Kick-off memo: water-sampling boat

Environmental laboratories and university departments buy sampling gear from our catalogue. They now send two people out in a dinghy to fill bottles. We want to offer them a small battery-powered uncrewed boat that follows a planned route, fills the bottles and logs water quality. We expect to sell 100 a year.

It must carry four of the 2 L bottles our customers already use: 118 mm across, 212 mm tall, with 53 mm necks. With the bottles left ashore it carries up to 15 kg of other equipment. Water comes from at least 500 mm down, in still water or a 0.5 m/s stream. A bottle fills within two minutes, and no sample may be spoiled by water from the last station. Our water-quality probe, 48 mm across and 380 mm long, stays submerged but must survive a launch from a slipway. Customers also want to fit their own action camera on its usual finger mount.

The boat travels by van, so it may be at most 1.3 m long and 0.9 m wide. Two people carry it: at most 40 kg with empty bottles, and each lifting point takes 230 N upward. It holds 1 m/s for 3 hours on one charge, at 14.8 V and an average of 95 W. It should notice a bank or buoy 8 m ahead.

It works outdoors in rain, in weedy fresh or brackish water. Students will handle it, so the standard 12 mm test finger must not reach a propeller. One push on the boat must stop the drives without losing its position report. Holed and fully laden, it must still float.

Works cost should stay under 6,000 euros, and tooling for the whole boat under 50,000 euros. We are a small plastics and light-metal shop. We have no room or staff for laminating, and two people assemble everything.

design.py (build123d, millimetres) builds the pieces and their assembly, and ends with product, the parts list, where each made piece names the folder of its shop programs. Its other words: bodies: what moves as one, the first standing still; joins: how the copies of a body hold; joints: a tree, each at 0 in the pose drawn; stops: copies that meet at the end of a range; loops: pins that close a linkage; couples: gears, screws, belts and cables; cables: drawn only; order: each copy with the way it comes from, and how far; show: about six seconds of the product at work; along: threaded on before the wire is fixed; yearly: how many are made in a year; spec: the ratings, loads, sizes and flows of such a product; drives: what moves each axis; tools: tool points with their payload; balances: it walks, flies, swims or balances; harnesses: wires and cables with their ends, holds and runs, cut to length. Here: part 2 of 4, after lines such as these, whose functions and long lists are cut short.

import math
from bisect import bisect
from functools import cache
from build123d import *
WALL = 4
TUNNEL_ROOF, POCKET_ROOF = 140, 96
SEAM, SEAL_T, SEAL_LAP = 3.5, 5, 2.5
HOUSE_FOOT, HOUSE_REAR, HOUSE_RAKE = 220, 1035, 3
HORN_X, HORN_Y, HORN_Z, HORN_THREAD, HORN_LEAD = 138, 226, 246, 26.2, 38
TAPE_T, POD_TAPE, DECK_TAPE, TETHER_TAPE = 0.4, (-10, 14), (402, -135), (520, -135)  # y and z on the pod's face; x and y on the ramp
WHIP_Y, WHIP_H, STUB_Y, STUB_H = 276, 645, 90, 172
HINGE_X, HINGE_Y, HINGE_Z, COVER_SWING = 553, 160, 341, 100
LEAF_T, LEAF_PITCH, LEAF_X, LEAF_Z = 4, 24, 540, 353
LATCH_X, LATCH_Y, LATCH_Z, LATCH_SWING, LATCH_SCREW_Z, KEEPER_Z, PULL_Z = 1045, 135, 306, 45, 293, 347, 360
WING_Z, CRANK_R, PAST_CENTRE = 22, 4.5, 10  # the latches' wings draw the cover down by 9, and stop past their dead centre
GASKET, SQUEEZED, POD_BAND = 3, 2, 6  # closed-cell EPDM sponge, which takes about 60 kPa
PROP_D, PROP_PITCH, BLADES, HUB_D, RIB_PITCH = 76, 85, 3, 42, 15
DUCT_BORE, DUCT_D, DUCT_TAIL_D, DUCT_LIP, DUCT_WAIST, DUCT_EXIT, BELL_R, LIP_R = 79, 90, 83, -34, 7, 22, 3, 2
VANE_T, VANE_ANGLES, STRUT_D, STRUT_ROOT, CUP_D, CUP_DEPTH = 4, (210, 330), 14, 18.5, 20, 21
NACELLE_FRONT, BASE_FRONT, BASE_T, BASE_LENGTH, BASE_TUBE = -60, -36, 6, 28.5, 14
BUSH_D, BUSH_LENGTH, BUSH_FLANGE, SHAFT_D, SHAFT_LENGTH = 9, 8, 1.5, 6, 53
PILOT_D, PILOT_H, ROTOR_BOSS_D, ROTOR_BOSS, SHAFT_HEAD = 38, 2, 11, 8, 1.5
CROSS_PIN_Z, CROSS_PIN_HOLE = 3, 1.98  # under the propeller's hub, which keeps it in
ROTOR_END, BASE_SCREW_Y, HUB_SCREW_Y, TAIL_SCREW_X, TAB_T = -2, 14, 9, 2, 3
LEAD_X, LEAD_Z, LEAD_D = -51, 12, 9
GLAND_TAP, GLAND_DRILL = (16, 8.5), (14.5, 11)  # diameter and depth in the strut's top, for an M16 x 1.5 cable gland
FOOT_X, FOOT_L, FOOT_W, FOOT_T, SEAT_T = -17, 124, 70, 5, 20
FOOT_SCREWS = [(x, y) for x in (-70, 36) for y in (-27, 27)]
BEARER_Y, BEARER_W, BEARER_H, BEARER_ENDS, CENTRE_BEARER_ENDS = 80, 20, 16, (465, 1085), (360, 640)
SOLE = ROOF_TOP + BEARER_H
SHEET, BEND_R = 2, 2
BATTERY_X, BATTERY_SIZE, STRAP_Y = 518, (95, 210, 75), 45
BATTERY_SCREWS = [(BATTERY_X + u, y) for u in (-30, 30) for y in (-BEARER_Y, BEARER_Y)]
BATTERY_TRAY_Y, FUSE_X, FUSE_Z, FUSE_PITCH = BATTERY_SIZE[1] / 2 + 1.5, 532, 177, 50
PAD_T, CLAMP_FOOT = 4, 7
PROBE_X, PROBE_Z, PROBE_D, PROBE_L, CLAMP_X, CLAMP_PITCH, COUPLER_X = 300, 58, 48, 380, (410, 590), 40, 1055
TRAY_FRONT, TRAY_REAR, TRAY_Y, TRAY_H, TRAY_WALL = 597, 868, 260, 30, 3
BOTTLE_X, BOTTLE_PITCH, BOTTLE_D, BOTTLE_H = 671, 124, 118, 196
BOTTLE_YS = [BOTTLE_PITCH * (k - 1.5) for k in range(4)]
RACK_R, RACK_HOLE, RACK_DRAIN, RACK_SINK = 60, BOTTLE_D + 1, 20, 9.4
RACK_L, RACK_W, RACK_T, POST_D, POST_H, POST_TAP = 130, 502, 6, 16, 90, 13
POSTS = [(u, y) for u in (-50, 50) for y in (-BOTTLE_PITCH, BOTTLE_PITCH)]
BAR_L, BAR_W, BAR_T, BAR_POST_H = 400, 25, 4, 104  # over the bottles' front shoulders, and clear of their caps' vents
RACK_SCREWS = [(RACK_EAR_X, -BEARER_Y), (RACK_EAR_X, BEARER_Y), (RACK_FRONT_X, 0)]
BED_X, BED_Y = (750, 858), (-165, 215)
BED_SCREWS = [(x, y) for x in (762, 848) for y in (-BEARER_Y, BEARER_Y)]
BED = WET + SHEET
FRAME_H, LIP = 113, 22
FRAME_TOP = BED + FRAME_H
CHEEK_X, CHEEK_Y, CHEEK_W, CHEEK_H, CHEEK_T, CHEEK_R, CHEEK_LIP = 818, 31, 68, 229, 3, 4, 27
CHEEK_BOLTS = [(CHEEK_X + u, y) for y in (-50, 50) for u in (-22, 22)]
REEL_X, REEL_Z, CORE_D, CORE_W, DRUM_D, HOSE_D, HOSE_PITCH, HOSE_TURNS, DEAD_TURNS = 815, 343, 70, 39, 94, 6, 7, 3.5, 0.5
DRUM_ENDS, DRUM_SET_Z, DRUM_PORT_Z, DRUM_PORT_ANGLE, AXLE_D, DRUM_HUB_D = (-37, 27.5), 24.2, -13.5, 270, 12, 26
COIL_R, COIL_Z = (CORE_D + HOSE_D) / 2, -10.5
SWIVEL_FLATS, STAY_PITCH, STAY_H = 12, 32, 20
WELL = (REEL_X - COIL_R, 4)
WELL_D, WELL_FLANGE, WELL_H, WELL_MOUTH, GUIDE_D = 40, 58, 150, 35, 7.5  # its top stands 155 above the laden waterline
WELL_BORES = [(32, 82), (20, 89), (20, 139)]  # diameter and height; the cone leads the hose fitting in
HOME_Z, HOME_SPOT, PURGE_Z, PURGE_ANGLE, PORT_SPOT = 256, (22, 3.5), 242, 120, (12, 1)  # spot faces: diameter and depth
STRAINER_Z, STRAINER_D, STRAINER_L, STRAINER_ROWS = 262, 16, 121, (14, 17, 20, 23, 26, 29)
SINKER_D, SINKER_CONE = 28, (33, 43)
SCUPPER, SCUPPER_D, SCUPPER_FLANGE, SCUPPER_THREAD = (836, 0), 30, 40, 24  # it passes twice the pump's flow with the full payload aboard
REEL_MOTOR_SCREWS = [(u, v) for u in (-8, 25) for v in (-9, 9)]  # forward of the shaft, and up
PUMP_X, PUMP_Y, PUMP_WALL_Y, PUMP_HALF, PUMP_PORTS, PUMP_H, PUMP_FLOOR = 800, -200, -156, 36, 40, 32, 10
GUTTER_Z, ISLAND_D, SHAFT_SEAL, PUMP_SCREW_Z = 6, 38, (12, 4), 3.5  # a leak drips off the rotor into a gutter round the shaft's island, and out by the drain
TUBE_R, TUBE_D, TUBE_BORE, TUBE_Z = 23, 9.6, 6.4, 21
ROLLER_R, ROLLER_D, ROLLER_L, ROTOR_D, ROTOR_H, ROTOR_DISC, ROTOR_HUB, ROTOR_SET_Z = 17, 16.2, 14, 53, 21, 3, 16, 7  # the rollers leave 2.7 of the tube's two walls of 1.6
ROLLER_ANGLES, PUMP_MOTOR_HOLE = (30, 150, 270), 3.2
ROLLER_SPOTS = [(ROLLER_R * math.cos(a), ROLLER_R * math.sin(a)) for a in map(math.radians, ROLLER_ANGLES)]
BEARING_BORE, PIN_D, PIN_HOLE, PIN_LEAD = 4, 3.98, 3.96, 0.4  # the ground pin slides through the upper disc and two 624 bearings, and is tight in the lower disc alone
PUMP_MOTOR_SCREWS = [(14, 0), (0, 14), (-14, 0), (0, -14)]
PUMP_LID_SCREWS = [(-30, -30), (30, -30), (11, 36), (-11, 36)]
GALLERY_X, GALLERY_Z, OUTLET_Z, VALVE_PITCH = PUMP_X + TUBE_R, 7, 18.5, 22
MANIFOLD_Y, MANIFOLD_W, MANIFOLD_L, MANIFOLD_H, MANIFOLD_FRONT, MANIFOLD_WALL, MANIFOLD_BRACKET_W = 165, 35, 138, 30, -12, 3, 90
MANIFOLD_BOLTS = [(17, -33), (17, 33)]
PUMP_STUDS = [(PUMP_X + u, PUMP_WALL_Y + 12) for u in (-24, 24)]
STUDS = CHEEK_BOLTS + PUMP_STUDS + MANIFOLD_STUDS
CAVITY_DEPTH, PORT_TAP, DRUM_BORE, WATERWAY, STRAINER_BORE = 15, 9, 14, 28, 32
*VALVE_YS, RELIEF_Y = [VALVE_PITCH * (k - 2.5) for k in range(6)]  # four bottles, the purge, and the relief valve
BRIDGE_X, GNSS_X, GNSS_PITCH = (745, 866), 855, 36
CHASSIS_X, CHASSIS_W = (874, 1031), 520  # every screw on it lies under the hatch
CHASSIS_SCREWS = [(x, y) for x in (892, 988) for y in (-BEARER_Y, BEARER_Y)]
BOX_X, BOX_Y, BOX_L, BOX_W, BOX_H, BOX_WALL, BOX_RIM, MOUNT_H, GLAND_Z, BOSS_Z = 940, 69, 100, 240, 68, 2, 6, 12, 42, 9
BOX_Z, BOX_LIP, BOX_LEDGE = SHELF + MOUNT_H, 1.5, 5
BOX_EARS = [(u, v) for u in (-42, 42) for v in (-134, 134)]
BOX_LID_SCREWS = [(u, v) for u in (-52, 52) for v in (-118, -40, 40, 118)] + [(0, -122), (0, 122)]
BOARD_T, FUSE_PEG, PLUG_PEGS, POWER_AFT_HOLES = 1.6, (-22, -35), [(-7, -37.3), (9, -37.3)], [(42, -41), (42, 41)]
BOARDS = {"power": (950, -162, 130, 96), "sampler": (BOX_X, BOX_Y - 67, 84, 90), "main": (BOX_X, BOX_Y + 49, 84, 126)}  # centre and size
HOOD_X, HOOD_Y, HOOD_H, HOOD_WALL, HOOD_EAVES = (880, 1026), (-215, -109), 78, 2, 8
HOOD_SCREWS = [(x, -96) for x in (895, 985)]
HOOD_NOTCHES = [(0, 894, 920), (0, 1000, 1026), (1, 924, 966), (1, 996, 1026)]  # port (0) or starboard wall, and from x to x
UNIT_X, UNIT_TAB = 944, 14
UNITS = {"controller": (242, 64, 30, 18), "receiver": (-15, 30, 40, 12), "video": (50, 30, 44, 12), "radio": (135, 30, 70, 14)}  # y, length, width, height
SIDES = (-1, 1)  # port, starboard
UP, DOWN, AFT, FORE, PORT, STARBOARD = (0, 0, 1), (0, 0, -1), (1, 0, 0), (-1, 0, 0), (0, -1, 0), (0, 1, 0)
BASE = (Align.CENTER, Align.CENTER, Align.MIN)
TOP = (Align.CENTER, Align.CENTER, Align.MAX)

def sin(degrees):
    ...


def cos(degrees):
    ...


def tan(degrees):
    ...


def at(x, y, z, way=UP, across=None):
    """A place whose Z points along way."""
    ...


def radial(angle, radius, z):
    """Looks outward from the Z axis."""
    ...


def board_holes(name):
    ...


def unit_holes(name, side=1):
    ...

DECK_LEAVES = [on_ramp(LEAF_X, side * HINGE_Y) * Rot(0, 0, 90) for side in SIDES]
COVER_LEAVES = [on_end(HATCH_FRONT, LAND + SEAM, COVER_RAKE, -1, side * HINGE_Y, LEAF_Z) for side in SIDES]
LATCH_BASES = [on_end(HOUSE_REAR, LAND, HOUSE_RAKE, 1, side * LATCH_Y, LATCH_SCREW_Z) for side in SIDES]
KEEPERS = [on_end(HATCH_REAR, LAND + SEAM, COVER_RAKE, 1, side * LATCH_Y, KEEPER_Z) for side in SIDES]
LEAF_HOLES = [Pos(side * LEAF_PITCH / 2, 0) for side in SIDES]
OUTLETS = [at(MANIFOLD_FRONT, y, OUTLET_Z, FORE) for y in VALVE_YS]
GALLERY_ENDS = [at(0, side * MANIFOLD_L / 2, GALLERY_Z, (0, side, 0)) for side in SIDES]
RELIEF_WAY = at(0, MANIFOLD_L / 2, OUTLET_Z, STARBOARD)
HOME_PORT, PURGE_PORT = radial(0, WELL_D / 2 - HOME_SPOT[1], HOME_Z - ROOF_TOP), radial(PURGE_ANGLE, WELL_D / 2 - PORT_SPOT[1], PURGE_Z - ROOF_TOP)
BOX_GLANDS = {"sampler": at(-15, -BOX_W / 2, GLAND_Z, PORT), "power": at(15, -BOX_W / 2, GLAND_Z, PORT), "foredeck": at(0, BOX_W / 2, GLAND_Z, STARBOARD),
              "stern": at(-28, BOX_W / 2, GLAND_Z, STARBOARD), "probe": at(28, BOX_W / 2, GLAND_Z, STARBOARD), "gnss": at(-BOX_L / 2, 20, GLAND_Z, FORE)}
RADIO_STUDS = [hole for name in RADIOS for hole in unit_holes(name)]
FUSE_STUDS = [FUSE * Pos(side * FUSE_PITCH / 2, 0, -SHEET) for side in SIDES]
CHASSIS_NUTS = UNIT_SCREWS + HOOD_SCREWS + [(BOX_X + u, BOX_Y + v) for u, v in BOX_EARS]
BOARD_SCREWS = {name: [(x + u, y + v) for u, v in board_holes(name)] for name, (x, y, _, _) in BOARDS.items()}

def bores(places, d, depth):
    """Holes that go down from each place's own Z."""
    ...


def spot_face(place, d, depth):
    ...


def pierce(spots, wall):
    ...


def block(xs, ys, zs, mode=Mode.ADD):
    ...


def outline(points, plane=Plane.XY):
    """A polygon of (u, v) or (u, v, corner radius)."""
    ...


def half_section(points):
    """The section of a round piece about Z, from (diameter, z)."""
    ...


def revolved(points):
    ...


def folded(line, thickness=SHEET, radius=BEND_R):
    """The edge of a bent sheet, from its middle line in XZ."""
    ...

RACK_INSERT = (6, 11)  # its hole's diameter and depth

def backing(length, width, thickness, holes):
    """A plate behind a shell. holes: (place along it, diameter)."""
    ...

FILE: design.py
def make_weed_guard():
    """Nose cone with swept ribs that shed weed past the duct's lip and keep fingers out"""
    hub, reach = HUB_D / 2, DUCT_D / 2
    with BuildPart() as guard:
        revolve(outline([(NACELLE_FRONT, 0), (NACELLE_FRONT, hub), (NACELLE_FRONT - 10, hub, 20), (NACELLE_FRONT - 26, 5, 8), (NACELLE_FRONT - 26, 0)], Plane.XY.rotated((RIB_PITCH / 2, 0, 0))), Axis.X)
        for turn in sorted(set(range(0, 360, RIB_PITCH)) - {90 - RIB_PITCH, 90, 90 + RIB_PITCH, *VANE_ANGLES}):
            extrude(outline([(NACELLE_FRONT - 18, hub - 9), (NACELLE_FRONT - 2, hub - 9), (NACELLE_FRONT - 1, hub + 1), (DUCT_LIP - 0.5, reach - 4), (DUCT_LIP - 0.5, reach), (DUCT_LIP - 7, reach)],
                            Plane.XY.rotated((turn, 0, 0))), 1.25, both=True)
        for side in SIDES:  # two upright ribs slide past the strut and close the space behind it
            extrude(outline([(NACELLE_FRONT - 14, hub - 12), (NACELLE_FRONT - 3, hub - 12), (NACELLE_FRONT - 3, hub - 0.5), (DUCT_LIP - 0.5, reach - 5.5), (DUCT_LIP - 0.5, reach - 1.5), (DUCT_LIP - 7, reach - 1.5), (NACELLE_FRONT - 10, hub - 1)],
                            Plane.XZ.offset(side * (reach - 2) * sin(RIB_PITCH))), 1.25, both=True)
        for arm in (90, *VANE_ANGLES):  # an arc ties the ribs' tips from each arm to the next
            revolve(outline([(DUCT_LIP - u, reach - v) for u, v in ((1, 0.5), (1, 3.5), (4, 3.5), (4, 0.5))], Plane.XY.rotated((arm + RIB_PITCH, 0, 0))), Axis.X, 120 - 2 * RIB_PITCH)
        bores([at(NACELLE_FRONT, side * BASE_SCREW_Y, 0, AFT) for side in SIDES], 3.4, 6)
        bores([at(NACELLE_FRONT - 5, side * BASE_SCREW_Y, 0, AFT) for side in SIDES], 6.5, 25)
    return guard.part


def make_tail_guard():
    """Tail cone on a grille that keeps fingers out of the duct"""
    reach = DUCT_D / 2 + TAB_T
    with BuildPart() as guard:
        block((TAIL_SCREW_X - 5, DUCT_EXIT + 4), (-reach, reach), (-5, 5))
        revolve(outline([(DUCT_LIP, 0), (DUCT_LIP, DUCT_D / 2), (DUCT_WAIST, DUCT_D / 2), (DUCT_EXIT, DUCT_TAIL_D / 2), (DUCT_EXIT, 40), (40, 40), (40, 0)]), Axis.X, mode=Mode.SUBTRACT)
        bores([at(TAIL_SCREW_X, reach, 0, STARBOARD)], 3.4, 2 * reach)
        with BuildSketch(Plane.YZ.offset(DUCT_EXIT)):
            for radius in (DUCT_TAIL_D / 2, 30):
                Circle(radius)
                Circle(radius - 2, mode=Mode.SUBTRACT)
            for turn in (0, 60, 120):
                Rectangle(DUCT_BORE + 2, 2, rotation=turn)
        extrude(amount=4)
        revolve(outline([(8, 0), (8, 20), (18, 19, 20), (44, 4, 4), (44, 0)]), Axis.X)
        revolve(outline([(8, 0), (8, 17.5), (17, 16), (40, 3), (40, 0)]), Axis.X, mode=Mode.SUBTRACT)
    return guard.part


BLADE_LINES = [(-48, 27, 1), (-38, 33, 1.7), (-22, 37, 2.5), (0, PROP_D / 2, 2.8), (22, 37.5, 2.3), (38, 35.5, 1.5), (48, 32, 1)]  # angle, tip radius, root thickness


def propeller(hand):
    """Blades of constant pitch on a hub that fits over the rotor"""
    with BuildPart() as prop:
        with BuildPart(mode=Mode.PRIVATE) as blade:
            loft([Pos(0, 0, -13 + PROP_PITCH * angle / 360) * Rot(0, 0, hand * angle) * outline([(18, -t / 2), (tip, -0.45), (tip, 0.45), (18, t / 2)], Plane.XZ)
                  for angle, tip, t in BLADE_LINES])
        revolve(half_section([(0, -29), (HUB_D, -29), (HUB_D, ROTOR_END + 5, 1), (0, ROTOR_END + 5)]), Axis.Z)
        with PolarLocations(0, BLADES, 60):
            add(blade.part)
        revolve(half_section([(0, -29), (39.3, -29), (38.3, -28.5), (38.3, ROTOR_END), (0, ROTOR_END)]), Axis.Z, mode=Mode.SUBTRACT)
        bores([(side * HUB_SCREW_Y, 0, ROTOR_END + 5) for side in SIDES], 3.4, 5)
        bores([(0, 0, ROTOR_END + 5)], ROTOR_BOSS_D + 0.3, 5)
    return prop.part


def make_port_propeller():
    return propeller(-1)


def make_starboard_propeller():
    return propeller(1)


BASE_OUTSIDE = [(BASE_TUBE - 1.05, BASE_LENGTH), (BASE_TUBE - 0.05, BASE_LENGTH - 0.5), (BASE_TUBE - 0.05, BASE_T + 3), (15, BASE_T + 3), (15, BASE_T), (HUB_D, BASE_T), (HUB_D, PILOT_H + 0.2)]
BASE_SPIGOT = [(PILOT_D - 0.08, PILOT_H + 0.2), (PILOT_D - 0.08, 0)]


def make_motor_base():
    with BuildPart() as base:
        revolve(half_section([(BUSH_D, BASE_LENGTH), *BASE_OUTSIDE, *BASE_SPIGOT, (BUSH_D, 0)]), Axis.Z)
        bores([(side * BASE_SCREW_Y, 0, BASE_T) for side in SIDES], 3, BASE_T)
        bores([(0, LEAD_Z, BASE_T)], 8, BASE_T)
    return base.part


BUSH_OUTSIDE = [(BUSH_D - 0.6, BUSH_LENGTH), (BUSH_D + 0.08, BUSH_LENGTH - 0.8), (BUSH_D + 0.08, 0), (12, 0), (12, -BUSH_FLANGE)]


def make_sleeve_bearing():
    with BuildPart() as bush:
        revolve(half_section([(SHAFT_D, BUSH_LENGTH), *BUSH_OUTSIDE, (SHAFT_D, -BUSH_FLANGE)]), Axis.Z)
    return bush.part


JOURNAL_D, ROTOR_SEAT_D, ROTOR_SEAT = SHAFT_D - 0.16, SHAFT_D - 0.02, ROTOR_BOSS + 4  # pressed in and wet, the sleeves close by 0.09; the seat takes retaining compound
SHAFT_OUTSIDE = [(JOURNAL_D - 1, SHAFT_LENGTH), (JOURNAL_D, SHAFT_LENGTH - 0.5), (JOURNAL_D, ROTOR_SEAT), (ROTOR_SEAT_D, ROTOR_SEAT - 0.5), (ROTOR_SEAT_D, 0), (8, 0), (8, -SHAFT_HEAD)]
CROSS_HOLE = at(0, SHAFT_D / 2, ROTOR_BOSS - CROSS_PIN_Z, STARBOARD)


def make_propeller_shaft():
    with BuildPart() as shaft:
        revolve(half_section([(0, SHAFT_LENGTH), *SHAFT_OUTSIDE, (0, -SHAFT_HEAD)]), Axis.Z)
        bores([CROSS_HOLE], CROSS_PIN_HOLE, SHAFT_D)
    return shaft.part


SEAT_BORE, SEAT_TAP = 24, 13


def make_thruster_seat():
    with BuildPart() as seat:
        with BuildSketch(Plane((FOOT_X, 0, 0))):
            RectangleRounded(FOOT_L, FOOT_W, 10)
        extrude(amount=SEAT_T)
        with Locations(at(LEAD_X, 0, 0, DOWN)):
            CounterSinkHole(SEAT_BORE / 2, SEAT_BORE / 2 + 0.8, counter_sink_angle=60)
        bores([at(x, y, 0, DOWN) for x, y in FOOT_SCREWS], 4, SEAT_TAP)
    return seat.part


def make_probe_clamp():
    ring, drop = PROBE_D / 2 + 5, TUNNEL_ROOF - PROBE_Z
    with BuildPart() as clamp:
        Cylinder(ring, 16, rotation=(0, 90, 0))
        block((-8, 8), (-9, 9), (-ring - 12, drop))
        with BuildSketch(Plane.XY.offset(drop)):
            RectangleRounded(CLAMP_PITCH + 16, 24, 6)
        extrude(amount=-CLAMP_FOOT)
        Cylinder(PROBE_D / 2, 16, rotation=(0, 90, 0), mode=Mode.SUBTRACT)
        block((-8, 8), (-1, 1), (-ring - 12, 0), Mode.SUBTRACT)
        bores([(side * CLAMP_PITCH / 2, 0, drop) for side in SIDES], 4.5, CLAMP_FOOT)
        for d, depth in ((5, 6), (4.4, 18)):
            bores([at(0, 9, -ring - 5, STARBOARD)], d, depth)
    return clamp.part


# ---- Sampler ----
@cache
def tray_form(inset):
    def plan(z):
        edge = inset + (TRAY_H - z) * tan(3)
        front, rear, half = TRAY_FRONT + edge, TRAY_REAR - edge, TRAY_Y - edge
        return outline([(front, -half, 56 - edge), (rear, -half, 26 - edge), (rear, half, 26 - edge), (front, half, 56 - edge)], Plane.XY.offset(z))

    with BuildPart(mode=Mode.PRIVATE) as form:
        loft([plan(inset), plan(TRAY_H + 3 * inset)], ruled=True)
        fillet(form.edges().group_by(Axis.Z)[0], 7 - inset)
    return form.part


TRAY_HOLES = [(at(x, y, 0, DOWN), d) for spots, d in ((BED_SCREWS, 5), (RACK_SCREWS, 5.5), ([WELL], WELL_D + 2), ([SCUPPER], SCUPPER_THREAD)) for x, y in spots]


def make_wet_tray():
    with BuildPart() as tray:
        add(tray_form(0))
        add(tray_form(TRAY_WALL), mode=Mode.SUBTRACT)
        pierce(TRAY_HOLES, TRAY_WALL)
    return tray.part


WELL_COLLAR = BEARER_H - SEAM
WELL_PIPE = [(WELL_D - 4, WELL_H), (WELL_D, WELL_H - 2), (WELL_D, WELL_COLLAR), (WELL_FLANGE, WELL_COLLAR)]
WELL_SPIGOT = [(WELL_D - 1.3, -WALL), (WELL_D - 0.3, 0.5 - WALL), (WELL_D - 0.3, 0), (WELL_FLANGE, 0)]
WELL_FLARES = [[(WELL_MOUTH, -WALL), (WELL_BORES[0][0], 3)], [(GUIDE_D + 3, WELL_H), (GUIDE_D, WELL_H - 3)]]


def make_intake_well():
    """A standpipe in one piece, bonded into the tunnel's roof; only the hose leaves its top"""
    d, z = WELL_BORES[-1]
    inside = [*WELL_BORES, (GUIDE_D, z + (d - GUIDE_D) / 2 / tan(59))]
    with BuildPart() as well:
        revolve(half_section([*WELL_PIPE, *WELL_SPIGOT[::-1], *WELL_FLARES[0], *inside, *WELL_FLARES[1][::-1]]), Axis.Z)
        for port, face, d in ((HOME_PORT, HOME_SPOT, 12), (PURGE_PORT, PORT_SPOT, 6)):
            spot_face(port, *face)
            bores([port], d, 12)
    return well.part


def tray_gasket(outer, inner):
    """Keeps the tray's water out of the bilge."""
    with BuildPart() as gasket:
        Cylinder(outer / 2, SEAL_T, align=BASE)
        Hole(inner / 2)
    return gasket.part


def make_well_gasket():
    return tray_gasket(WELL_FLANGE, WELL_D)


def make_scupper_gasket():
    return tray_gasket(SCUPPER_FLANGE, SCUPPER_THREAD + 2)


SCUPPER_OUTSIDE = [(SCUPPER_D - 1.3, -WALL), (SCUPPER_D - 0.3, 0.5 - WALL), (SCUPPER_D - 0.3, 0), (SCUPPER_FLANGE, 0), (SCUPPER_FLANGE, WELL_COLLAR)]


def make_scupper():
    """Bonded into the tunnel's roof under the tray's low end; overflow runs overboard through its non-return valve"""
    with BuildPart() as scupper:
        revolve(half_section([(SCUPPER_THREAD, -WALL), *SCUPPER_OUTSIDE, (SCUPPER_THREAD, WELL_COLLAR)]), Axis.Z)
    return scupper.part


RACK_HOLES = [(x - BOTTLE_X, y) for x, y in RACK_SCREWS]


def rack_floor_plan():
    with BuildSketch(mode=Mode.PRIVATE) as plan:
        RectangleRounded(RACK_L, RACK_W, RACK_R)
        with Locations(*RACK_HOLES[:2]):
            Circle(9)
        fillet([v for v in plan.vertices() if abs(v.X - RACK_L / 2) < 0.01 and abs(v.Y) < BOTTLE_PITCH], 6)
    return plan.sketch


def make_rack_floor():
    with BuildPart() as plate:
        extrude(rack_floor_plan(), RACK_T)
        bores([(0, y, RACK_T) for y in BOTTLE_YS], RACK_DRAIN, RACK_T)
        bores([(u, y, RACK_T) for u, y in RACK_HOLES], 5.5, RACK_T)
        with Locations(*[at(u, y, 0, DOWN) for u, y in POSTS]):
            CounterSinkHole(2.25, RACK_SINK / 2, counter_sink_angle=90)
    return plate.part


def make_rack_top():
    with BuildPart() as plate:
        with BuildSketch():
            RectangleRounded(RACK_L, RACK_W, RACK_R)
            with Locations(*[(0, y) for y in BOTTLE_YS]):
                Circle(RACK_HOLE / 2, mode=Mode.SUBTRACT)
            with Locations(*POSTS, RACK_HOLES[2]):  # the last is the bottle post's, above the rack's front screw
                Circle(2.25, mode=Mode.SUBTRACT)
        extrude(amount=RACK_T)
    return plate.part


def make_rack_post():
    with BuildPart() as post:
        Cylinder(POST_D / 2, POST_H, align=BASE)
        bores([at(0, 0, POST_H), at(0, 0, 0, DOWN)], 4, POST_TAP)
    return post.part


def make_bottle_post():
    """Carries the bar that keeps the bottles in their pockets"""
    with BuildPart() as post:
        Cylinder(POST_D / 2, BAR_POST_H, align=BASE)
        bores([at(0, 0, 0, DOWN)], 4, POST_TAP)
        bores([(0, 0, BAR_POST_H)], RACK_INSERT[0], POST_TAP)
    return post.part


def make_bottle_bar():
    return backing(BAR_L, BAR_W, BAR_T, [(0, 5.5)])


def make_sampler_bed():
    with BuildPart() as bed:
        with BuildSketch():
            with Locations((sum(BED_X) / 2, sum(BED_Y) / 2)):
                RectangleRounded(BED_X[1] - BED_X[0], BED_Y[1] - BED_Y[0], 6)
            for spots, d in ((BED_SCREWS, 5), (STUDS, 4), ([WELL], WELL_D + 2)):
                with Locations(*spots):
                    Circle(d / 2, mode=Mode.SUBTRACT)
            SlotCenterPoint((BED_X[1], SCUPPER[1]), SCUPPER, SCUPPER_D, mode=Mode.SUBTRACT)
        extrude(amount=SHEET)
    return bed.part


MID = SHEET / 2
CHEEK_LINE = [(CHEEK_LIP, CHEEK_H - CHEEK_T / 2), (CHEEK_T / 2, CHEEK_H - CHEEK_T / 2), (CHEEK_T / 2, CHEEK_T / 2), (CHEEK_LIP, CHEEK_T / 2)]
MANIFOLD_BRACKET_LINE = [(LIP, FRAME_H - MID), (MID, FRAME_H - MID), (MID, MID), (LIP, MID)]
PUMP_BRACKET_LINE = [(-LIP, MID), (MID, MID), (MID, FRAME_H - MID), (PUMP_WALL_Y - PUMP_Y + PUMP_HALF, FRAME_H - MID)]
CHASSIS_LINE = [(CHASSIS_X[0], 14), (CHASSIS_X[0], MID), (CHASSIS_X[1], MID), (CHASSIS_X[1], 14)]
BATTERY_TRAY_LINE = [(side * BATTERY_TRAY_Y, z) for side, z in ((-1, 26), (-1, MID), (1, MID), (1, 26))]


def cheek(side, holes):
    """A side of the reel's frame; X points outboard. holes: (forward of the reel's axis, above it, diameter)"""
    along = lambda x: side * (CHEEK_X - x)
    with BuildPart() as plate:
        extrude(folded(CHEEK_LINE, CHEEK_T, CHEEK_R), CHEEK_W / 2, both=True)
        for z, d in ((CHEEK_T, 4.5), (CHEEK_H, 5.4)):
            bores([(y - CHEEK_Y, along(x), z) for x, y in CHEEK_BOLTS if y > 0], d, CHEEK_T)
        for u, v, d in [*holes, (REEL_X - GALLERY_X, FRAME_TOP + GALLERY_Z - REEL_Z, 10)]:  # the last is the delivery hose's
            bores([at(0, along(REEL_X - u), REEL_Z - BED + v, FORE)], d, CHEEK_T)
    return plate.part


def make_bush_cheek():
    return cheek(-1, [(0, 0, AXLE_D + 2), *[(side * STAY_PITCH / 2, 0, 4.2) for side in SIDES]])


def make_motor_cheek():
    return cheek(1, [(0, 0, 9), *[(u, v, 3.4) for u, v in REEL_MOTOR_SCREWS]])


def make_pump_bracket():
    with BuildPart() as bracket:
        extrude(folded(PUMP_BRACKET_LINE), PUMP_HALF, both=True)
        bores([(PUMP_WALL_Y - y, x - PUMP_X, SHEET) for x, y in PUMP_STUDS], 4.5, SHEET)
        bores([(PUMP_WALL_Y - PUMP_Y, 0, FRAME_H)], 22.2, SHEET)
        bores([(PUMP_WALL_Y - PUMP_Y + u, v, FRAME_H) for u, v in PUMP_MOTOR_SCREWS], PUMP_MOTOR_HOLE, SHEET)
    return bracket.part


def make_manifold_bracket():
    with BuildPart() as bracket:
        extrude(folded(MANIFOLD_BRACKET_LINE), MANIFOLD_BRACKET_W / 2, both=True)
        for z, d in ((SHEET, 4.5), (FRAME_H, 5.4)):
            bores([(u - MANIFOLD_WALL, v, z) for u, v in MANIFOLD_BOLTS], d, SHEET)
    return bracket.part


def make_swivel_stay():
    """Keeps the rotary union's body from turning, by its flats, and lets it float"""
    with BuildPart() as stay:
        with BuildSketch():
            RectangleRounded(STAY_PITCH + 10, 24, 4)
            RectangleRounded(SWIVEL_FLATS + 0.5, SWIVEL_FLATS + 4, 1, mode=Mode.SUBTRACT)
            with GridLocations(STAY_PITCH, 0, 2, 1):
                Circle(1.8, mode=Mode.SUBTRACT)
        extrude(amount=SHEET)
    return stay.part


def make_reel_bridge():
    """Ties the cheeks' tops, keeps the hose on the drum and carries the GNSS receiver"""
    with BuildPart() as bridge:
        with BuildSketch(Plane((sum(BRIDGE_X) / 2, 0, 0))):
            RectangleRounded(BRIDGE_X[1] - BRIDGE_X[0], 2 * (CHEEK_Y + CHEEK_LIP), 8)
        extrude(amount=SHEET)
        bores([(x, y, SHEET) for x, y in CHEEK_BOLTS], 5, SHEET)
        bores([(GNSS_X, side * GNSS_PITCH / 2, SHEET) for side in SIDES], 4.5, SHEET)
    return bridge.part


def pump_plan():
    return outline([(-PUMP_HALF, -PUMP_HALF, 6), (PUMP_HALF, -PUMP_HALF, 6), (PUMP_HALF, PUMP_PORTS, 3), (-PUMP_HALF, PUMP_PORTS, 3)])


TRACK_R = TUBE_R + TUBE_D / 2
PUMP_SLOTS = [(-TUBE_R, TUBE_D - 0.4, TUBE_Z - TUBE_D / 2), (TUBE_R, TUBE_D - 0.4, TUBE_Z - TUBE_D / 2), (0, 10, GUTTER_Z)]  # x, width, floor: the tube's ends; key hole and drain


def pump_pocket(inset=0):
    half, top = TRACK_R - inset, PUMP_PORTS - 8 - inset
    with BuildSketch(mode=Mode.PRIVATE) as pocket:
        Circle(half)
        Rectangle(2 * half, top, align=(Align.CENTER, Align.MIN))
        if inset < 6:
            fillet(pocket.vertices().group_by(Axis.Y)[-1], 6 - inset)
    return pocket.sketch


def make_pump_housing():
    with BuildPart() as housing:
        extrude(pump_plan(), PUMP_H)
        extrude(Pos(0, 0, GUTTER_Z) * pump_pocket(), PUMP_H, mode=Mode.SUBTRACT)
        Cylinder(ISLAND_D / 2, PUMP_FLOOR, align=BASE)
        for x, width, floor in PUMP_SLOTS:
            block((x - width / 2, x + width / 2), (20, PUMP_PORTS), (floor, PUMP_H), Mode.SUBTRACT)
        bores([(0, 0, PUMP_FLOOR)], 8, PUMP_FLOOR)
        bores([(0, 0, PUMP_FLOOR)], *SHAFT_SEAL)
        bores([(u, v, PUMP_FLOOR) for u, v in PUMP_MOTOR_SCREWS], PUMP_MOTOR_HOLE, PUMP_FLOOR)
        bores([(u, v, PUMP_FLOOR) for u, v in PUMP_MOTOR_SCREWS], 6.5, PUMP_FLOOR - PUMP_SCREW_Z)
        bores([(u, v, PUMP_H) for u, v in PUMP_LID_SCREWS], 3, 8)
    return housing.part


def make_pump_lid():
    with BuildPart() as lid:
        extrude(pump_plan(), 4)
        bores([(u, v, 4) for u, v in PUMP_LID_SCREWS], 3.4, 4)
    return lid.part


def make_pump_rotor():
    """Its discs reach nearly to the track, and keep the tube on the rollers"""
    with BuildPart() as rotor:
        revolve(half_section([(SHAFT_D, 0), (ROTOR_D, 0), (ROTOR_D, ROTOR_DISC), (ROTOR_HUB, ROTOR_DISC), (ROTOR_HUB, ROTOR_H - ROTOR_DISC),
                              (ROTOR_D, ROTOR_H - ROTOR_DISC), (ROTOR_D, ROTOR_H), (SHAFT_D, ROTOR_H)]), Axis.Z)
        for d, depth in ((PIN_HOLE, ROTOR_H), (BEARING_BORE, ROTOR_DISC)):
            bores([(x, y, ROTOR_H) for x, y in ROLLER_SPOTS], d, depth)
        bores([at(0, ROTOR_HUB / 2, ROTOR_SET_Z, STARBOARD)], 4, ROTOR_HUB / 2)
    return rotor.part


ROLLER_BORE, ROLLER_WAIST, BEARING_W = 12.92, 11.5, 5  # two 624 bearings press in against a shoulder
RING_PROUD, SPACER_D, SPACER_BORE, SPACER_PLAY = 0.4, 11, 4.1, 0.1
SPACER_Z = BEARING_W + RING_PROUD - ROLLER_L / 2
SPACER_L = ROLLER_L - 2 * (BEARING_W + RING_PROUD) - SPACER_PLAY


def make_pump_roller():
    with BuildPart() as roller:
        Cylinder(ROLLER_D / 2, ROLLER_L)
        Hole(ROLLER_WAIST / 2)
        bores([at(0, 0, side * ROLLER_L / 2, (0, 0, side)) for side in SIDES], ROLLER_BORE, BEARING_W)
        rims = roller.edges().group_by(Axis.Z)
        chamfer([*rims[-1], rims[0].sort_by(SortBy.RADIUS)[0]], 0.4)
    return roller.part


def make_roller_spacer():
    """Lies between the inner rings; the roller's waist centres it for the pin"""
    with BuildPart() as spacer:
        Cylinder(SPACER_D / 2, SPACER_L, align=BASE)
        Hole(SPACER_BORE / 2)
    return spacer.part


def make_roller_pin():
    """Pressed down to the anvil on which the rotor's lower disc lies. The tube's load stands still on the inner rings, so they take a sliding fit"""
    with BuildPart() as pin:
        Cylinder(PIN_D / 2, ROTOR_H, align=BASE)
        chamfer(pin.edges().filter_by(GeomType.CIRCLE), PIN_LEAD)
    return pin.part


def make_manifold():
    """One gallery feeds five valves, each with its outlet in the front, and a relief valve that spills into the purge's"""
    with BuildPart() as manifold:
        block((MANIFOLD_FRONT, MANIFOLD_FRONT + MANIFOLD_W), (-MANIFOLD_L / 2, MANIFOLD_L / 2), (0, MANIFOLD_H))
        bores(GALLERY_ENDS[:1], 7, MANIFOLD_L)
        bores(GALLERY_ENDS, 8, PORT_TAP)
        for d, depth in ((12, PORT_TAP), (11, CAVITY_DEPTH), (4, MANIFOLD_H - GALLERY_Z)):
            bores([(0, y, MANIFOLD_H) for y in (*VALVE_YS, RELIEF_Y)], d, depth)
        bores([*OUTLETS, RELIEF_WAY], 6, -MANIFOLD_FRONT)
        bores([RELIEF_WAY], 5, MANIFOLD_L / 2 - VALVE_YS[-1])
        bores([(u, v, MANIFOLD_H) for u, v in MANIFOLD_BOLTS], 5, MANIFOLD_H)
    return manifold.part


DRUM_SIDE = CORE_W / 2 + 2
DRUM_AXLE = [(AXLE_D - 1.1, DRUM_ENDS[0]), (AXLE_D - 0.1, DRUM_ENDS[0] + 0.5), (AXLE_D - 0.1, 1.5 - CHEEK_Y), (18, 1.5 - CHEEK_Y), (18, -DRUM_SIDE), (DRUM_D, -DRUM_SIDE)]
DRUM_HUB = [(DRUM_HUB_D, DRUM_ENDS[1]), (DRUM_HUB_D, DRUM_SIDE), (DRUM_D, DRUM_SIDE)]
DRUM_SPOT = (11, 0.5)
DRUM_PORT = radial(DRUM_PORT_ANGLE, CORE_D / 2 - DRUM_SPOT[1], DRUM_PORT_Z)
DRUM_SET = at(0, DRUM_HUB_D / 2, DRUM_SET_Z, STARBOARD)


def make_reel_drum():
    """The water passes from the hose through the core and out along the axle"""
    with BuildPart() as drum:
        revolve(half_section([(0, DRUM_ENDS[0]), *DRUM_AXLE, (DRUM_D, -CORE_W / 2), (CORE_D, -CORE_W / 2), (CORE_D, CORE_W / 2), (DRUM_D, CORE_W / 2), *DRUM_HUB[::-1], (0, DRUM_ENDS[1])]), Axis.Z)
        bores([(0, 0, DRUM_ENDS[1])], SHAFT_D, DRUM_BORE)
        bores([at(0, 0, DRUM_ENDS[0], DOWN)], 5, WATERWAY)
        spot_face(DRUM_PORT, *DRUM_SPOT)
        bores([DRUM_PORT], 5, CORE_D / 2)
        bores([at(0, 0, DRUM_ENDS[0], DOWN), DRUM_PORT], 6, PORT_TAP)
        bores([DRUM_SET], 4, DRUM_HUB_D / 2)
    return drum.part


STRAINER_OUTSIDE = [(12, 0), (STRAINER_D, -4), (STRAINER_D, -SINKER_CONE[0]), (SINKER_D, -SINKER_CONE[1]), (SINKER_D, -STRAINER_L)]
STRAINER_HOLES = [Rot(0, 0, 60 * k) * at(STRAINER_D / 2, 0, -depth, AFT) for k, depth in enumerate(STRAINER_ROWS)]


def make_strainer():
    """Its lower end is the sinker that holds the hose down in a current"""
    with BuildPart() as strainer:
        revolve(half_section([(0, 0), *STRAINER_OUTSIDE, (0, -STRAINER_L)]), Axis.Z)
        for d, depth in ((6, PORT_TAP), (5, STRAINER_BORE)):
            bores([(0, 0, 0)], d, depth)
        bores(STRAINER_HOLES, 2, STRAINER_D)
    return strainer.part


# ---- Electrics ----
def make_battery_tray():
    with BuildPart() as tray:
        extrude(folded(BATTERY_TRAY_LINE), BATTERY_SIZE[0] / 2, both=True)
        bores([(y, x - BATTERY_X, SHEET) for x, y in BATTERY_SCREWS], 5, SHEET)
        bores([at(MID - BATTERY_TRAY_Y, BATTERY_X - stud.position.X, FUSE_Z - SOLE, AFT) for stud in FUSE_STUDS], 4, SHEET)
    return tray.part


def make_battery_pad():
    with BuildPart() as pad:
        with BuildSketch():
            RectangleRounded(BATTERY_SIZE[0] - 5, BATTERY_SIZE[1] - 10, 5)
            with Locations(*[(x - BATTERY_X, y) for x, y in BATTERY_SCREWS]):
                Circle(6, mode=Mode.SUBTRACT)
        extrude(amount=PAD_T)
    return pad.part


def make_chassis():
    """Carries the electrics, and spreads the speed controllers' heat"""
    with BuildPart() as chassis:
        extrude(folded(CHASSIS_LINE), CHASSIS_W / 2, both=True)
        for spots, d in ((CHASSIS_SCREWS, 5), (CHASSIS_NUTS, 5.4), (BOARD_SCREWS["power"], 4.2)):
            bores([(x, y, SHEET) for x, y in spots], d, SHEET)
    return chassis.part

def make_power_hood():
    """Sheds rain and spray from the power board; it is open only aft, under the deck, and at the leads' notches"""
    (front, rear), (port, starboard) = HOOD_X, HOOD_Y
    with BuildPart() as hood:
        extrude(outline([(rear, port), (rear, starboard), (front, starboard, 4), (front, port, 4)]), HOOD_H)
        block((front + HOOD_WALL, rear), (port + HOOD_WALL, starboard - HOOD_WALL), (0, HOOD_H), Mode.SUBTRACT)
        eaves = [(rear, port - HOOD_EAVES, 4), (rear, starboard + HOOD_EAVES, 4), (front, starboard + HOOD_EAVES, 4), (front, port - HOOD_EAVES, 4)]
        extrude(outline(eaves, Plane.XY.offset(HOOD_H)), -HOOD_WALL)
        for wall, start, end in HOOD_NOTCHES:
            block((start, end), (HOOD_Y[wall] - HOOD_WALL, HOOD_Y[wall] + HOOD_WALL), (0, HOOD_H - 10), Mode.SUBTRACT)
        for x, y in HOOD_SCREWS:
            extrude(outline([(x - 6, starboard), (x + 6, starboard), (x + 6, y + 6, 5), (x - 6, y + 6, 5)]), 3)
        bores([(x, y, 3) for x, y in HOOD_SCREWS], 4.8, 3)
    return hood.part


BOX_BOSSES = [(x - BOX_X, y - BOX_Y) for x, y in BOARD_SCREWS["sampler"] + BOARD_SCREWS["main"]]


def box_plan(rim):
    """The box's outline, grown by a rim or shrunk by a ledge."""
    with BuildSketch(mode=Mode.PRIVATE) as plan:
        RectangleRounded(BOX_L + 2 * rim, BOX_W + 2 * rim, max(rim, 2))
    return plan.sketch


def make_control_box():
    with BuildPart() as box:
        with BuildSketch():
            RectangleRounded(BOX_L, BOX_W, 5)
        extrude(amount=BOX_H)
        for rim, depth, mode in ((BOX_RIM + BOX_LIP, 6, Mode.ADD), (BOX_RIM + 0.3, 0, Mode.SUBTRACT)):  # the lid seats on a lip round the gasket
            with BuildSketch(Plane.XY.offset(BOX_H + SQUEEZED)):
                add(box_plan(rim))
            extrude(amount=-SQUEEZED - depth, mode=mode)
        with BuildSketch():
            with Locations(*[(u, v - math.copysign(8, v)) for u, v in BOX_EARS]):
                SlotOverall(31, 15, rotation=90)
        extrude(amount=4)
        with BuildSketch(Plane.XY.offset(BOX_WALL)):
            RectangleRounded(BOX_L - 2 * BOX_WALL, BOX_W - 2 * BOX_WALL, 2)
        extrude(amount=BOX_H - BOX_WALL - 3, mode=Mode.SUBTRACT)
        extrude(Pos(0, 0, BOX_H) * box_plan(-BOX_LEDGE), -3, mode=Mode.SUBTRACT)
        with Locations(*BOX_BOSSES):
            Cylinder(4, BOSS_Z, align=BASE)
        bores([(u, v, BOSS_Z) for u, v in BOX_BOSSES] + [(u, v, BOX_H) for u, v in BOX_LID_SCREWS], 4, 6)
        bores([(u, v, 4) for u, v in BOX_EARS], 4.5, 4)
        bores(BOX_GLANDS.values(), 16.4, BOX_WALL)
    return box.part


def make_box_gasket():
    with BuildPart() as gasket:
        extrude(box_plan(BOX_RIM), GASKET)
        extrude(box_plan(-BOX_LEDGE), GASKET, mode=Mode.SUBTRACT)
        bores([(u, v, GASKET) for u, v in BOX_LID_SCREWS], 3.4, GASKET)
    return gasket.part


def make_box_lid():
    """Carries the radios just under the hatch, and spreads their heat"""
    with BuildPart() as lid:
        extrude(box_plan(BOX_RIM + BOX_LIP), SHEET)
        bores([(u, v, SHEET) for u, v in BOX_LID_SCREWS], 3.6, SHEET)
        bores([(x - BOX_X, y - BOX_Y, SHEET) for x, y in RADIO_STUDS], 4, SHEET)
    return lid.part


def bare_board(name):
    with BuildPart() as board:
        with BuildSketch():
            Rectangle(*BOARDS[name][2:])
            with Locations(*board_holes(name)):
                Circle(1.6, mode=Mode.SUBTRACT)
        extrude(amount=BOARD_T)
    return board.part


def make_power_board():
    with BuildPart() as board:
        add(bare_board("power"))
        bores([(*FUSE_PEG, BOARD_T)], 2.4, BOARD_T)
        bores([(u, v, BOARD_T) for u, v in PLUG_PEGS], 3, BOARD_T)
    return board.part


def make_main_board():
    return bare_board("main")


def make_sampler_board():
    return bare_board("sampler")


def stack(start, *steps, bore=0):
    """A round part from z = start upward, in steps of (diameter, height) or (across flats, height, 6)."""
    with BuildPart() as part:
        for d, height, *flats in steps:
            with BuildSketch(Plane.XY.offset(start)):
                RegularPolygon(d / 2, 6, major_radius=False) if flats else Circle(d / 2)
            extrude(amount=height)
            start += height
        if bore:
            Hole(bore / 2)
    return part.part


@cache
def make_screw(standard, d, length):
    head, height, key = {"ISO7380": (1.9 * d, 0.55 * d, {3: 2, 4: 2.5, 5: 3}[d]), "ISO4762": (1.5 * d + 1, d, {3: 2.5, 4: 3, 5: 4}[d]), "ISO10642": (2.24 * d, 0, 2.5)}[standard]
    top = {"ISO7380": [(d, 0), (head, 0), (head, 0.15 * height), (0.7 * head, height, 0.6 * d)], "ISO4762": [(d, 0), (head, 0), (head, height, 0.3)], "ISO10642": [(d, (d - head) / 2), (head, 0)]}[standard]
    with BuildPart() as screw:
        revolve(half_section([(0, -length), (0.8 * d, -length), (d, 0.1 * d - length), *top, (0, height)]), Axis.Z)
        with BuildSketch(Plane.XY.offset(height)):
            RegularPolygon(key / 2, 6, major_radius=False)
        extrude(amount=-0.35 * d, mode=Mode.SUBTRACT)
    return screw.part


def make_set_screw(d, length):
    with BuildPart() as screw:
        Cylinder(d / 2, length, align=TOP)
        chamfer(screw.edges().sort_by(Axis.Z)[0], 0.11 * d)
        with BuildSketch():
            RegularPolygon(d / 4, 6, major_radius=False)
        extrude(amount=-0.39 * length, mode=Mode.SUBTRACT)
    return screw.part


def make_dowel(d, length):
    return revolved([(0, 0), (0.8 * d, 0), (d, 0.1 * d), (d, length - 0.1 * d), (0.8 * d, length), (0, length)])


def make_o_ring():
    with BuildPart() as ring:
        Torus(11, 1.5)
    return ring.part


SMALL_TAIL, LARGE_TAIL = 18, 36


def deck_fitting(head, d=16, tail=SMALL_TAIL):
    """A sealed unit on the aft deck: its head above z = 0, its thread and terminals below."""
    return revolved([(0, -tail), (d - 4, -tail), (d - 4, -12), (d, -12), (d, 0), *head])


def make_whip():
    return deck_fitting([(28, 0), (28, 5, 1), (20, 5), (20, 70), (16, 72), (16, WHIP_H - 14), (17, WHIP_H - 14), (17, WHIP_H, 2), (0, WHIP_H)])


def make_stub():
    return deck_fitting([(28, 0), (28, 5, 1), (20, 5), (20, STUB_H - 16), (23, STUB_H - 16), (23, STUB_H, 2), (0, STUB_H)])


def make_lamp():
    return deck_fitting([(36, 0), (36, 5), (34, 5), (32, 38, 5), (0, 38)])


def make_stop_button():
    return deck_fitting([(29, 0), (29, 8), (18, 8), (18, 16), (30, 16), (30, 28, 6), (0, 28)], 22, LARGE_TAIL)


def make_main_switch():
    with BuildPart() as switch:
        add(deck_fitting([(36, 0), (36, 4), (28, 4), (28, 12, 2), (0, 12)], 22, LARGE_TAIL))
        block((-13, 13), (-3.5, 3.5), (12, 23))
        fillet(switch.edges().group_by(Axis.Z)[-1], 2)
    return switch.part


def make_charge_socket():
    return deck_fitting([(22, 0), (22, 3), (19, 3), (19, 11, 1), (0, 11)])


def make_vent():
    return deck_fitting([(21, 0), (21, 8, 3), (0, 8)], tail=13)


BUSHING_BORES = {"sampler": 7.8, "power": 7, "foredeck": 5.4, "stern": 4.9}


def make_bushing(loom):
    return stack(-10, (16, 10), (20, 5, 6), (15, 11), bore=BUSHING_BORES[loom])


def make_gland():
    return stack(-10, (16, 10), (19, 4, 6), (15, 2), (19, 12, 6), (15, 4), bore=4.5)


def make_lead_gland():
    return stack(-6, (GLAND_TAP[0], 6), (18, 3, 6), (15, 2), (18, 9, 6), (15, 4), bore=6.2)


def make_stem_screw():
    with BuildPart() as screw:
        revolve(half_section([(0, -19), (0.6, -19), (2.9, -16.7), (2.9, 0), (5.5, 0), (5.5, 2.4, 1), (0, 2.4)]), Axis.Z)
        for turn in (0, 90):
            with Locations((0, 0, 2.4)):
                Box(3, 0.7, 1.3, align=TOP, rotation=(0, 0, turn), mode=Mode.SUBTRACT)
    return screw.part


def make_knurled_screw(d, length):
    return stack(-length, (d, length), (2 * d, 1.5 * d + 0.5), (4 * d, 0.5 * d + 1))


def make_sonar():
    return revolved([(0, -12), (HORN_THREAD, -12), (HORN_THREAD, 0), (34, 0), (37, 14), (41, 41), (44, 42), (44, 48, 1), (38, 48), (16, 12), (0, 12)])


def make_camera():
    with BuildPart() as camera:
        Box(32, 32, 20, align=BASE)
        Box(50, 10, 4, align=BASE)
        Cylinder(8, 35, align=BASE)
        bores([(side * 21, 0, 4) for side in SIDES], 3.4, 4)
    return camera.part


def make_action_camera():
    """In its housing, about the thumb screw's axis."""
    with BuildPart() as camera:
        block((-19, 15), (-32, 32), (14, 68))
        fillet(camera.edges(), 5)
        with BuildSketch(Plane.YZ.offset(-19)):
            with Locations((-12, 48)):
                RectangleRounded(29, 29, 4)
        extrude(amount=-6)
        bores([at(-25, -12, 48, FORE)], 20, 1.5)
        block((-19, -18), (9, 25), (42, 60), Mode.SUBTRACT)
        with Locations(at(-19, 17, 28, FORE), at(-2, 17, 68)):
            Cylinder(5.5, 4, align=BASE)
        block((-14, 14), (-26, 6), (68, 72))
        for side in SIDES:
            with BuildSketch(Plane.XZ.offset(side * 3.15)):
                with Locations((0, 7.5)):
                    SlotOverall(30, 15, rotation=90)
                Circle(2.7, mode=Mode.SUBTRACT)
            extrude(amount=1.65, both=True)
    return camera.part


def make_plug_boot():
    with BuildPart() as boot:
        for z, width, height in ((0, 24, 44), (10, 30, 54), (24, 24, 38), (46, 9, 10)):
            with BuildSketch(Plane.XY.offset(z)):
                RectangleRounded(width, height, width / 3)
        loft()
    return boot.part


def tape(width, *line):
    """Cloth tape, from the line of its sticky side in XZ."""
    with BuildPart() as strip:
        extrude(outline([*line, *[(x, z + TAPE_T) for x, z in line[::-1]]], Plane.XZ), width / 2, both=True)
    return strip.part


def cased(length, width, height):
    with BuildPart() as case:
        with BuildSketch():
            RectangleRounded(length, width, 3)
        extrude(amount=height)
        chamfer(case.edges().group_by(Axis.Z)[-1], 1)
    return case.part


def make_battery():
    with BuildPart() as pack:
        add(cased(*BATTERY_SIZE))
        with BuildSketch(Plane((BATTERY_SIZE[0] / 2, 0, 45))):  # its handle
            RectangleRounded(50, 60, 10)
            RectangleRounded(42, 52, 6, mode=Mode.SUBTRACT)
        extrude(amount=12)
    return pack.part


def flanged_unit(name):
    _, length, width, height = UNITS[name]
    with BuildPart() as unit:
        add(cased(length, width, height))
        Box(length + 2 * UNIT_TAB, 16, 3, align=BASE)
        bores([(x - UNIT_X, 0, 3) for x, _ in unit_holes(name)], 4.8, 3)
    return unit.part


FUSE_DEPTH = 18


def make_fuse_holder():
    with BuildPart() as holder:
        block((-18, 18), (-7, 15), (0, FUSE_DEPTH))
        block((-17, 17), (15, 40), (1, FUSE_DEPTH - 1))
        Box(FUSE_PITCH + 12, 12, 3, align=BASE)
        bores([(side * FUSE_PITCH / 2, 0, 3) for side in SIDES], 4.5, 3)
    return holder.part


def leaf(place, origin, width, spread):
    """A hinge's or latch's plate on its wall, with two screw holes."""
    seat = Pos(origin).inverse() * place
    with Locations(seat * Pos(0, sum(spread) / 2)):
        Box(width, abs(spread[1] - spread[0]), LEAF_T, align=BASE)
    bores([seat * q * Pos(0, 0, LEAF_T) for q in LEAF_HOLES], 4.8, LEAF_T)


HINGE, LATCH = (HINGE_X, HINGE_Y, HINGE_Z), (LATCH_X, LATCH_Y, LATCH_Z)


def make_hinge_base():
    with BuildPart() as hinge:
        leaf(DECK_LEAVES[1], HINGE, 42, (-18, 7))
        Cylinder(6, 14, rotation=(90, 0, 0))
        block((-5, 2), (-7, 7), (-9, 0))
        with Locations(Rot(0, -COVER_SWING, 0) * Pos(HINGE).inverse() * COVER_LEAVES[1]):  # the horn that the open cover leans on
            block((-7, 7), (-10, 11), (LEAF_T, LEAF_T + 5))
            block((-7, 7), (-10, -6.5), (0, LEAF_T))
        Cylinder(2.53, 14, rotation=(90, 0, 0), mode=Mode.SUBTRACT)
    return hinge.part


def make_hinge_leaf():
    with BuildPart() as hinge:
        leaf(COVER_LEAVES[1], HINGE, 42, (-6, 14))
        block((0, 14), (-7.2, 7.2), (-5, 6), Mode.SUBTRACT)
        for side in SIDES:
            with Locations(at(0, side * 7, 0, (0, side, 0))):
                Cylinder(6, 14, align=BASE)
            block((0, 10), (side * 7.2, side * 21), (-2, 4))
        Cylinder(2.5, 16, rotation=(90, 0, 0))
    return hinge.part


CRANK_PIN = Vector(0, -CRANK_R * sin(PAST_CENTRE), WING_Z - CRANK_R * cos(PAST_CENTRE))
KEEPER_LIP = KEEPER_Z + 5 - LATCH_Z


def make_latch_base():
    with BuildPart() as base:
        leaf(LATCH_BASES[1], LATCH, 34, (-7, 17))
        for side in SIDES:
            block((-6, 3), (side * 7, side * 13), (-3, 3))
        Cylinder(1.5, 16, rotation=(90, 0, 0))
    return base.part


def make_latch_flap():
    """Guides the hook and carries the wing; folded back, it rests on its tail"""
    wall = (Pos(LATCH).inverse() * LATCH_BASES[1] * Pos(0, 0, LEAF_T)).inverse().position.Z
    with BuildPart() as flap:
        block((-3, 4), (-15, 15), (6, 36))
        Cylinder(3.5, 13.8, rotation=(90, 0, 0))
        block((0, 3), (-6.9, 6.9), (-wall / sin(LATCH_SWING + HOUSE_RAKE), 6))
        Cylinder(1.53, 16, rotation=(90, 0, 0), mode=Mode.SUBTRACT)
        block((-1.1, 1.1), (-12.1, 12.1), (8, 36), Mode.SUBTRACT)
        block((-3, 0), (-9, 9), (28, 36), Mode.SUBTRACT)
        bores([at(4, 0, WING_Z, AFT)], 12.1, 3)
        bores([at(2.3, 0, WING_Z, AFT)], 17, 2)
    return flap.part


def make_latch_lever():
    """The wing, whose crank pin works the hook"""
    with BuildPart() as lever:
        add(at(0, 0, WING_Z, AFT) * stack(1.2, (16, 1), (12, 1.9), (16, 2)))
        extrude(outline([(6, -8), (10, -19, 3), (22, -19, 5), (22, 19, 5), (10, 19, 3), (6, 8)], Plane.XY.offset(WING_Z)), 1, both=True)
        with Locations(at(*CRANK_PIN, AFT) * Pos(0, 0, -1)):
            Cylinder(2, 3, align=BASE)
    return lever.part


def make_latch_hook():
    throat = KEEPER_LIP + 0.04
    with BuildPart() as hook:
        extrude(outline([(-1, 9), (1, 9), (1, throat + 2, 2), (-6, throat + 2, 2), (-6, throat - 4), (-5, throat - 4), (-3.6, throat), (-1, throat)], Plane.XZ), 12, both=True)
        block((-1, 1), (CRANK_PIN.Y - 2, CRANK_R + 2.5), (CRANK_PIN.Z - 2.03, CRANK_PIN.Z + 2.03), Mode.SUBTRACT)
    return hook.part


def make_latch_keeper():
    with BuildPart() as keeper:
        leaf(KEEPERS[1], LATCH, 34, (-7, 7))
        block((-18, -1), (-7, 7), (KEEPER_LIP - 9, KEEPER_LIP - 5))
        block((-3.5, -1), (-7, 7), (KEEPER_LIP - 5, KEEPER_LIP))
    return keeper.part


def make_cover_pull():
    with BuildPart() as pull:
        leaf(Pos(), (0, 0, 0), 60, (-7, 12))
        extrude(outline([(12, 0), (12, 24, 5), (5, 24), (5, 22), (10, 22, 3), (10, 0)], Plane.YZ), 30, both=True)
    return pull.part


def make_stator():
    with BuildPart() as stator:
        Cylinder(16, 18, align=BASE)
        with PolarLocations(13.5, 12, 15):
            Box(7, 1.2, 18, align=BASE, mode=Mode.SUBTRACT)
        Hole(BASE_TUBE / 2)
    return stator.part


def make_magnet_rotor():
    with BuildPart() as rotor:
        revolve(half_section([(SHAFT_D, ROTOR_BOSS - 0.4), (SHAFT_D + 0.8, ROTOR_BOSS), (ROTOR_BOSS_D, ROTOR_BOSS), (ROTOR_BOSS_D, 0),
                              (38, 0), (38, -26), (33, -26), (33, -4), (SHAFT_D, -4)]), Axis.Z)
        bores([(side * HUB_SCREW_Y, 0, 0) for side in SIDES], 3, 4)
        bores([at(0, ROTOR_BOSS_D / 2, CROSS_PIN_Z, STARBOARD)], 2, ROTOR_BOSS_D)
    return rotor.part


def make_collar():
    with BuildPart() as collar:
        Cylinder(7, 8)
        Hole(SHAFT_D / 2)
        bores([at(7, 0, 0, AFT)], 3, 7)
    return collar.part


def make_scupper_valve():
    with BuildPart() as valve:
        add(stack(-15, (SCUPPER_THREAD, 15), (30, 4, 6), bore=12))
        bores([(0, 0, 4)], 20, 17)
        block((-11, 11), (-1, 1), (2, 4))
        with Locations((0, 0, -4.5)):
            Sphere(7)
    return valve.part


def make_probe():
    with BuildPart() as probe:
        revolve(half_section([(0, 0), (PROBE_D, 0, 8), (PROBE_D, PROBE_L - 30, 5), (16, PROBE_L - 12), (16, PROBE_L), (0, PROBE_L)]), Axis.Z)
        with Locations((0, 0, 55)), PolarLocations(PROBE_D / 2, 6):
            Box(14, 9, 70, mode=Mode.SUBTRACT)
    return probe.part


def make_bottle():
    return revolved([(0, 0), (BOTTLE_D, 0, 8), (BOTTLE_D, BOTTLE_H - 2, 14), (53, BOTTLE_H + 2), (53, BOTTLE_H + 16), (44, BOTTLE_H + 16), (44, BOTTLE_H + 1),
                     (BOTTLE_D - 2.4, BOTTLE_H - 3, 13), (BOTTLE_D - 2.4, 1.2, 7), (0, 1.2)])


CAP_BARB = (26, 0, BOTTLE_H + 23)


def make_bottle_cap():
    with BuildPart() as cap:
        revolve(half_section([(53, BOTTLE_H + 4), (58, BOTTLE_H + 4), (58, BOTTLE_H + 19, 1), (10, BOTTLE_H + 19), (10, BOTTLE_H + 27), (0, BOTTLE_H + 27),
                              (0, BOTTLE_H + 25), (4, BOTTLE_H + 25), (4, BOTTLE_H + 16), (53, BOTTLE_H + 16)]), Axis.Z)
        with Locations(at(*CAP_BARB, AFT)):
            Cylinder(2.3, CAP_BARB[0] - 3, align=TOP)
        bores([at(*CAP_BARB, AFT)], 3.2, CAP_BARB[0])
        block((-36, -10), (-4.5, 4.5), (BOTTLE_H + 18, BOTTLE_H + 26))  # the vent turns down, so an overflow runs into the tray
        block((-34.5, -11.5), (-3, 3), (BOTTLE_H + 19.5, BOTTLE_H + 24.5), Mode.SUBTRACT)
        bores([(x, 0, BOTTLE_H + 20) for x in (-14.5, -31.8)], 5, 4)
    return cap.part


FITTING_TIP, BANJO_TIP, BANJO_H, SWIVEL_TIP = 15, 19, 9, 31


def make_hose_fitting(d):
    return stack(-5, (d, 5), (10, 4, 6), (9, 2), (9, FITTING_TIP - 6, 6), bore=3.2)


def make_banjo():
    tail = at(BANJO_TIP, 0, BANJO_H / 2, AFT)
    with BuildPart() as banjo:
        Cylinder(5, BANJO_H, align=BASE)
        with Locations(tail):
            Cylinder(4.5, 10, align=TOP)  # the clamp nut
            Cylinder(HOSE_D / 2 - 0.1, 8, align=TOP, mode=Mode.SUBTRACT)
            Cylinder(2.2, BANJO_TIP, align=TOP)
        bores([tail], 3.2, BANJO_TIP)
        bores([(0, 0, BANJO_H)], 6.1, BANJO_H)
        bores([(0, 0, BANJO_H - 2)], 8, BANJO_H - 4)
    return banjo.part


def make_banjo_bolt():
    with BuildPart() as bolt:
        add(make_port_plug(6, BANJO_H + 6))
        bores([(0, 0, -2)], 3.4, BANJO_H + 4)
        bores([at(3, 0, -BANJO_H / 2, AFT)], 3.2, 6)
    return bolt.part


def make_port_plug(d, length=5):
    with BuildPart() as blank:
        add(stack(-length, (d, length), (d + 4, 3)))
        with BuildSketch(Plane.XY.offset(3)):
            RegularPolygon(2, 6, major_radius=False)
        extrude(amount=-2.5, mode=Mode.SUBTRACT)
    return blank.part


def make_swivel_body():
    with BuildPart() as body:
        add(stack(4.2, (SWIVEL_FLATS, 15.8, 6), (9, 2), (9, SWIVEL_TIP - 22, 6), bore=3.2))
        bores([(0, 0, 14.1)], 6.05, 10)
    return body.part


def make_hose_coil():
    with BuildPart() as coil:
        turns = Pos(0, 0, COIL_Z) * Rot(0, 0, 360 * HOSE_TURNS) * Edge.make_helix(HOSE_PITCH, HOSE_PITCH * HOSE_TURNS, COIL_R, lefthand=True)
        root, tip = ((DRUM_PORT * Pos(x, 0, BANJO_H / 2)).position for x in (BANJO_TIP - 8, BANJO_TIP))
        for way in (Edge.make_line(root, tip), Edge.make_spline([tip, turns @ 0], [(tip - root).normalized(), turns % 0]), turns):
            with BuildSketch(Plane(way @ 0, z_dir=way % 0)):
                Circle(HOSE_D / 2)
                Circle(2, mode=Mode.SUBTRACT)
            sweep(path=way, is_frenet=way is turns)
    return coil.part


def make_pump_tube():
    with BuildPart() as tube:
        with BuildLine():
            Line((TUBE_R, PUMP_PORTS), (TUBE_R, 0))
            ThreePointArc((TUBE_R, 0), (0, -TUBE_R), (-TUBE_R, 0))
            Line((-TUBE_R, 0), (-TUBE_R, PUMP_PORTS))
        with BuildSketch(Plane((TUBE_R, PUMP_PORTS, 0), z_dir=PORT)):
            Circle(TUBE_D / 2)
            Circle(TUBE_BORE / 2, mode=Mode.SUBTRACT)
        sweep()
    return tube.part


def make_output_shaft(length):
    with BuildPart() as shaft:
        add(stack(-6, (SHAFT_D - 0.02, length + 6)))
        block((-3, 3), (2.5, 4), (length - 12, length), Mode.SUBTRACT)
    return shaft.part


def make_shaft_seal():
    d, width = SHAFT_SEAL
    return revolved([(7, -width), (d + 0.2, -width), (d + 0.2, 0), (10.5, 0), (10.5, -2.5), (8.5, -2.5), (8, 0), (6.6, 0), (SHAFT_D - 0.3, -1)])


def make_pump_motor():
    with BuildPart() as motor:
        add(stack(-92, (36, 12), (35, 48), (36, 32), (22, 1.8)))
        bores([(0, 0, 1.8)], SHAFT_D + 0.04, 7.8)
        bores([(u, v, 0) for u, v in PUMP_MOTOR_SCREWS], 3, 6)
    return motor.part


def make_reel_motor():
    with BuildPart() as motor:
        block((-15, 31), (-16, 16), (-25, 0))
        with Locations(at(31, 0, -12.6, AFT)):
            Cylinder(12.2, 43, align=BASE)
        bores([(0, 0, 0)], SHAFT_D + 0.04, 6)
        bores([(u, v, 0) for u, v in REEL_MOTOR_SCREWS], 3, 6)
    return motor.part
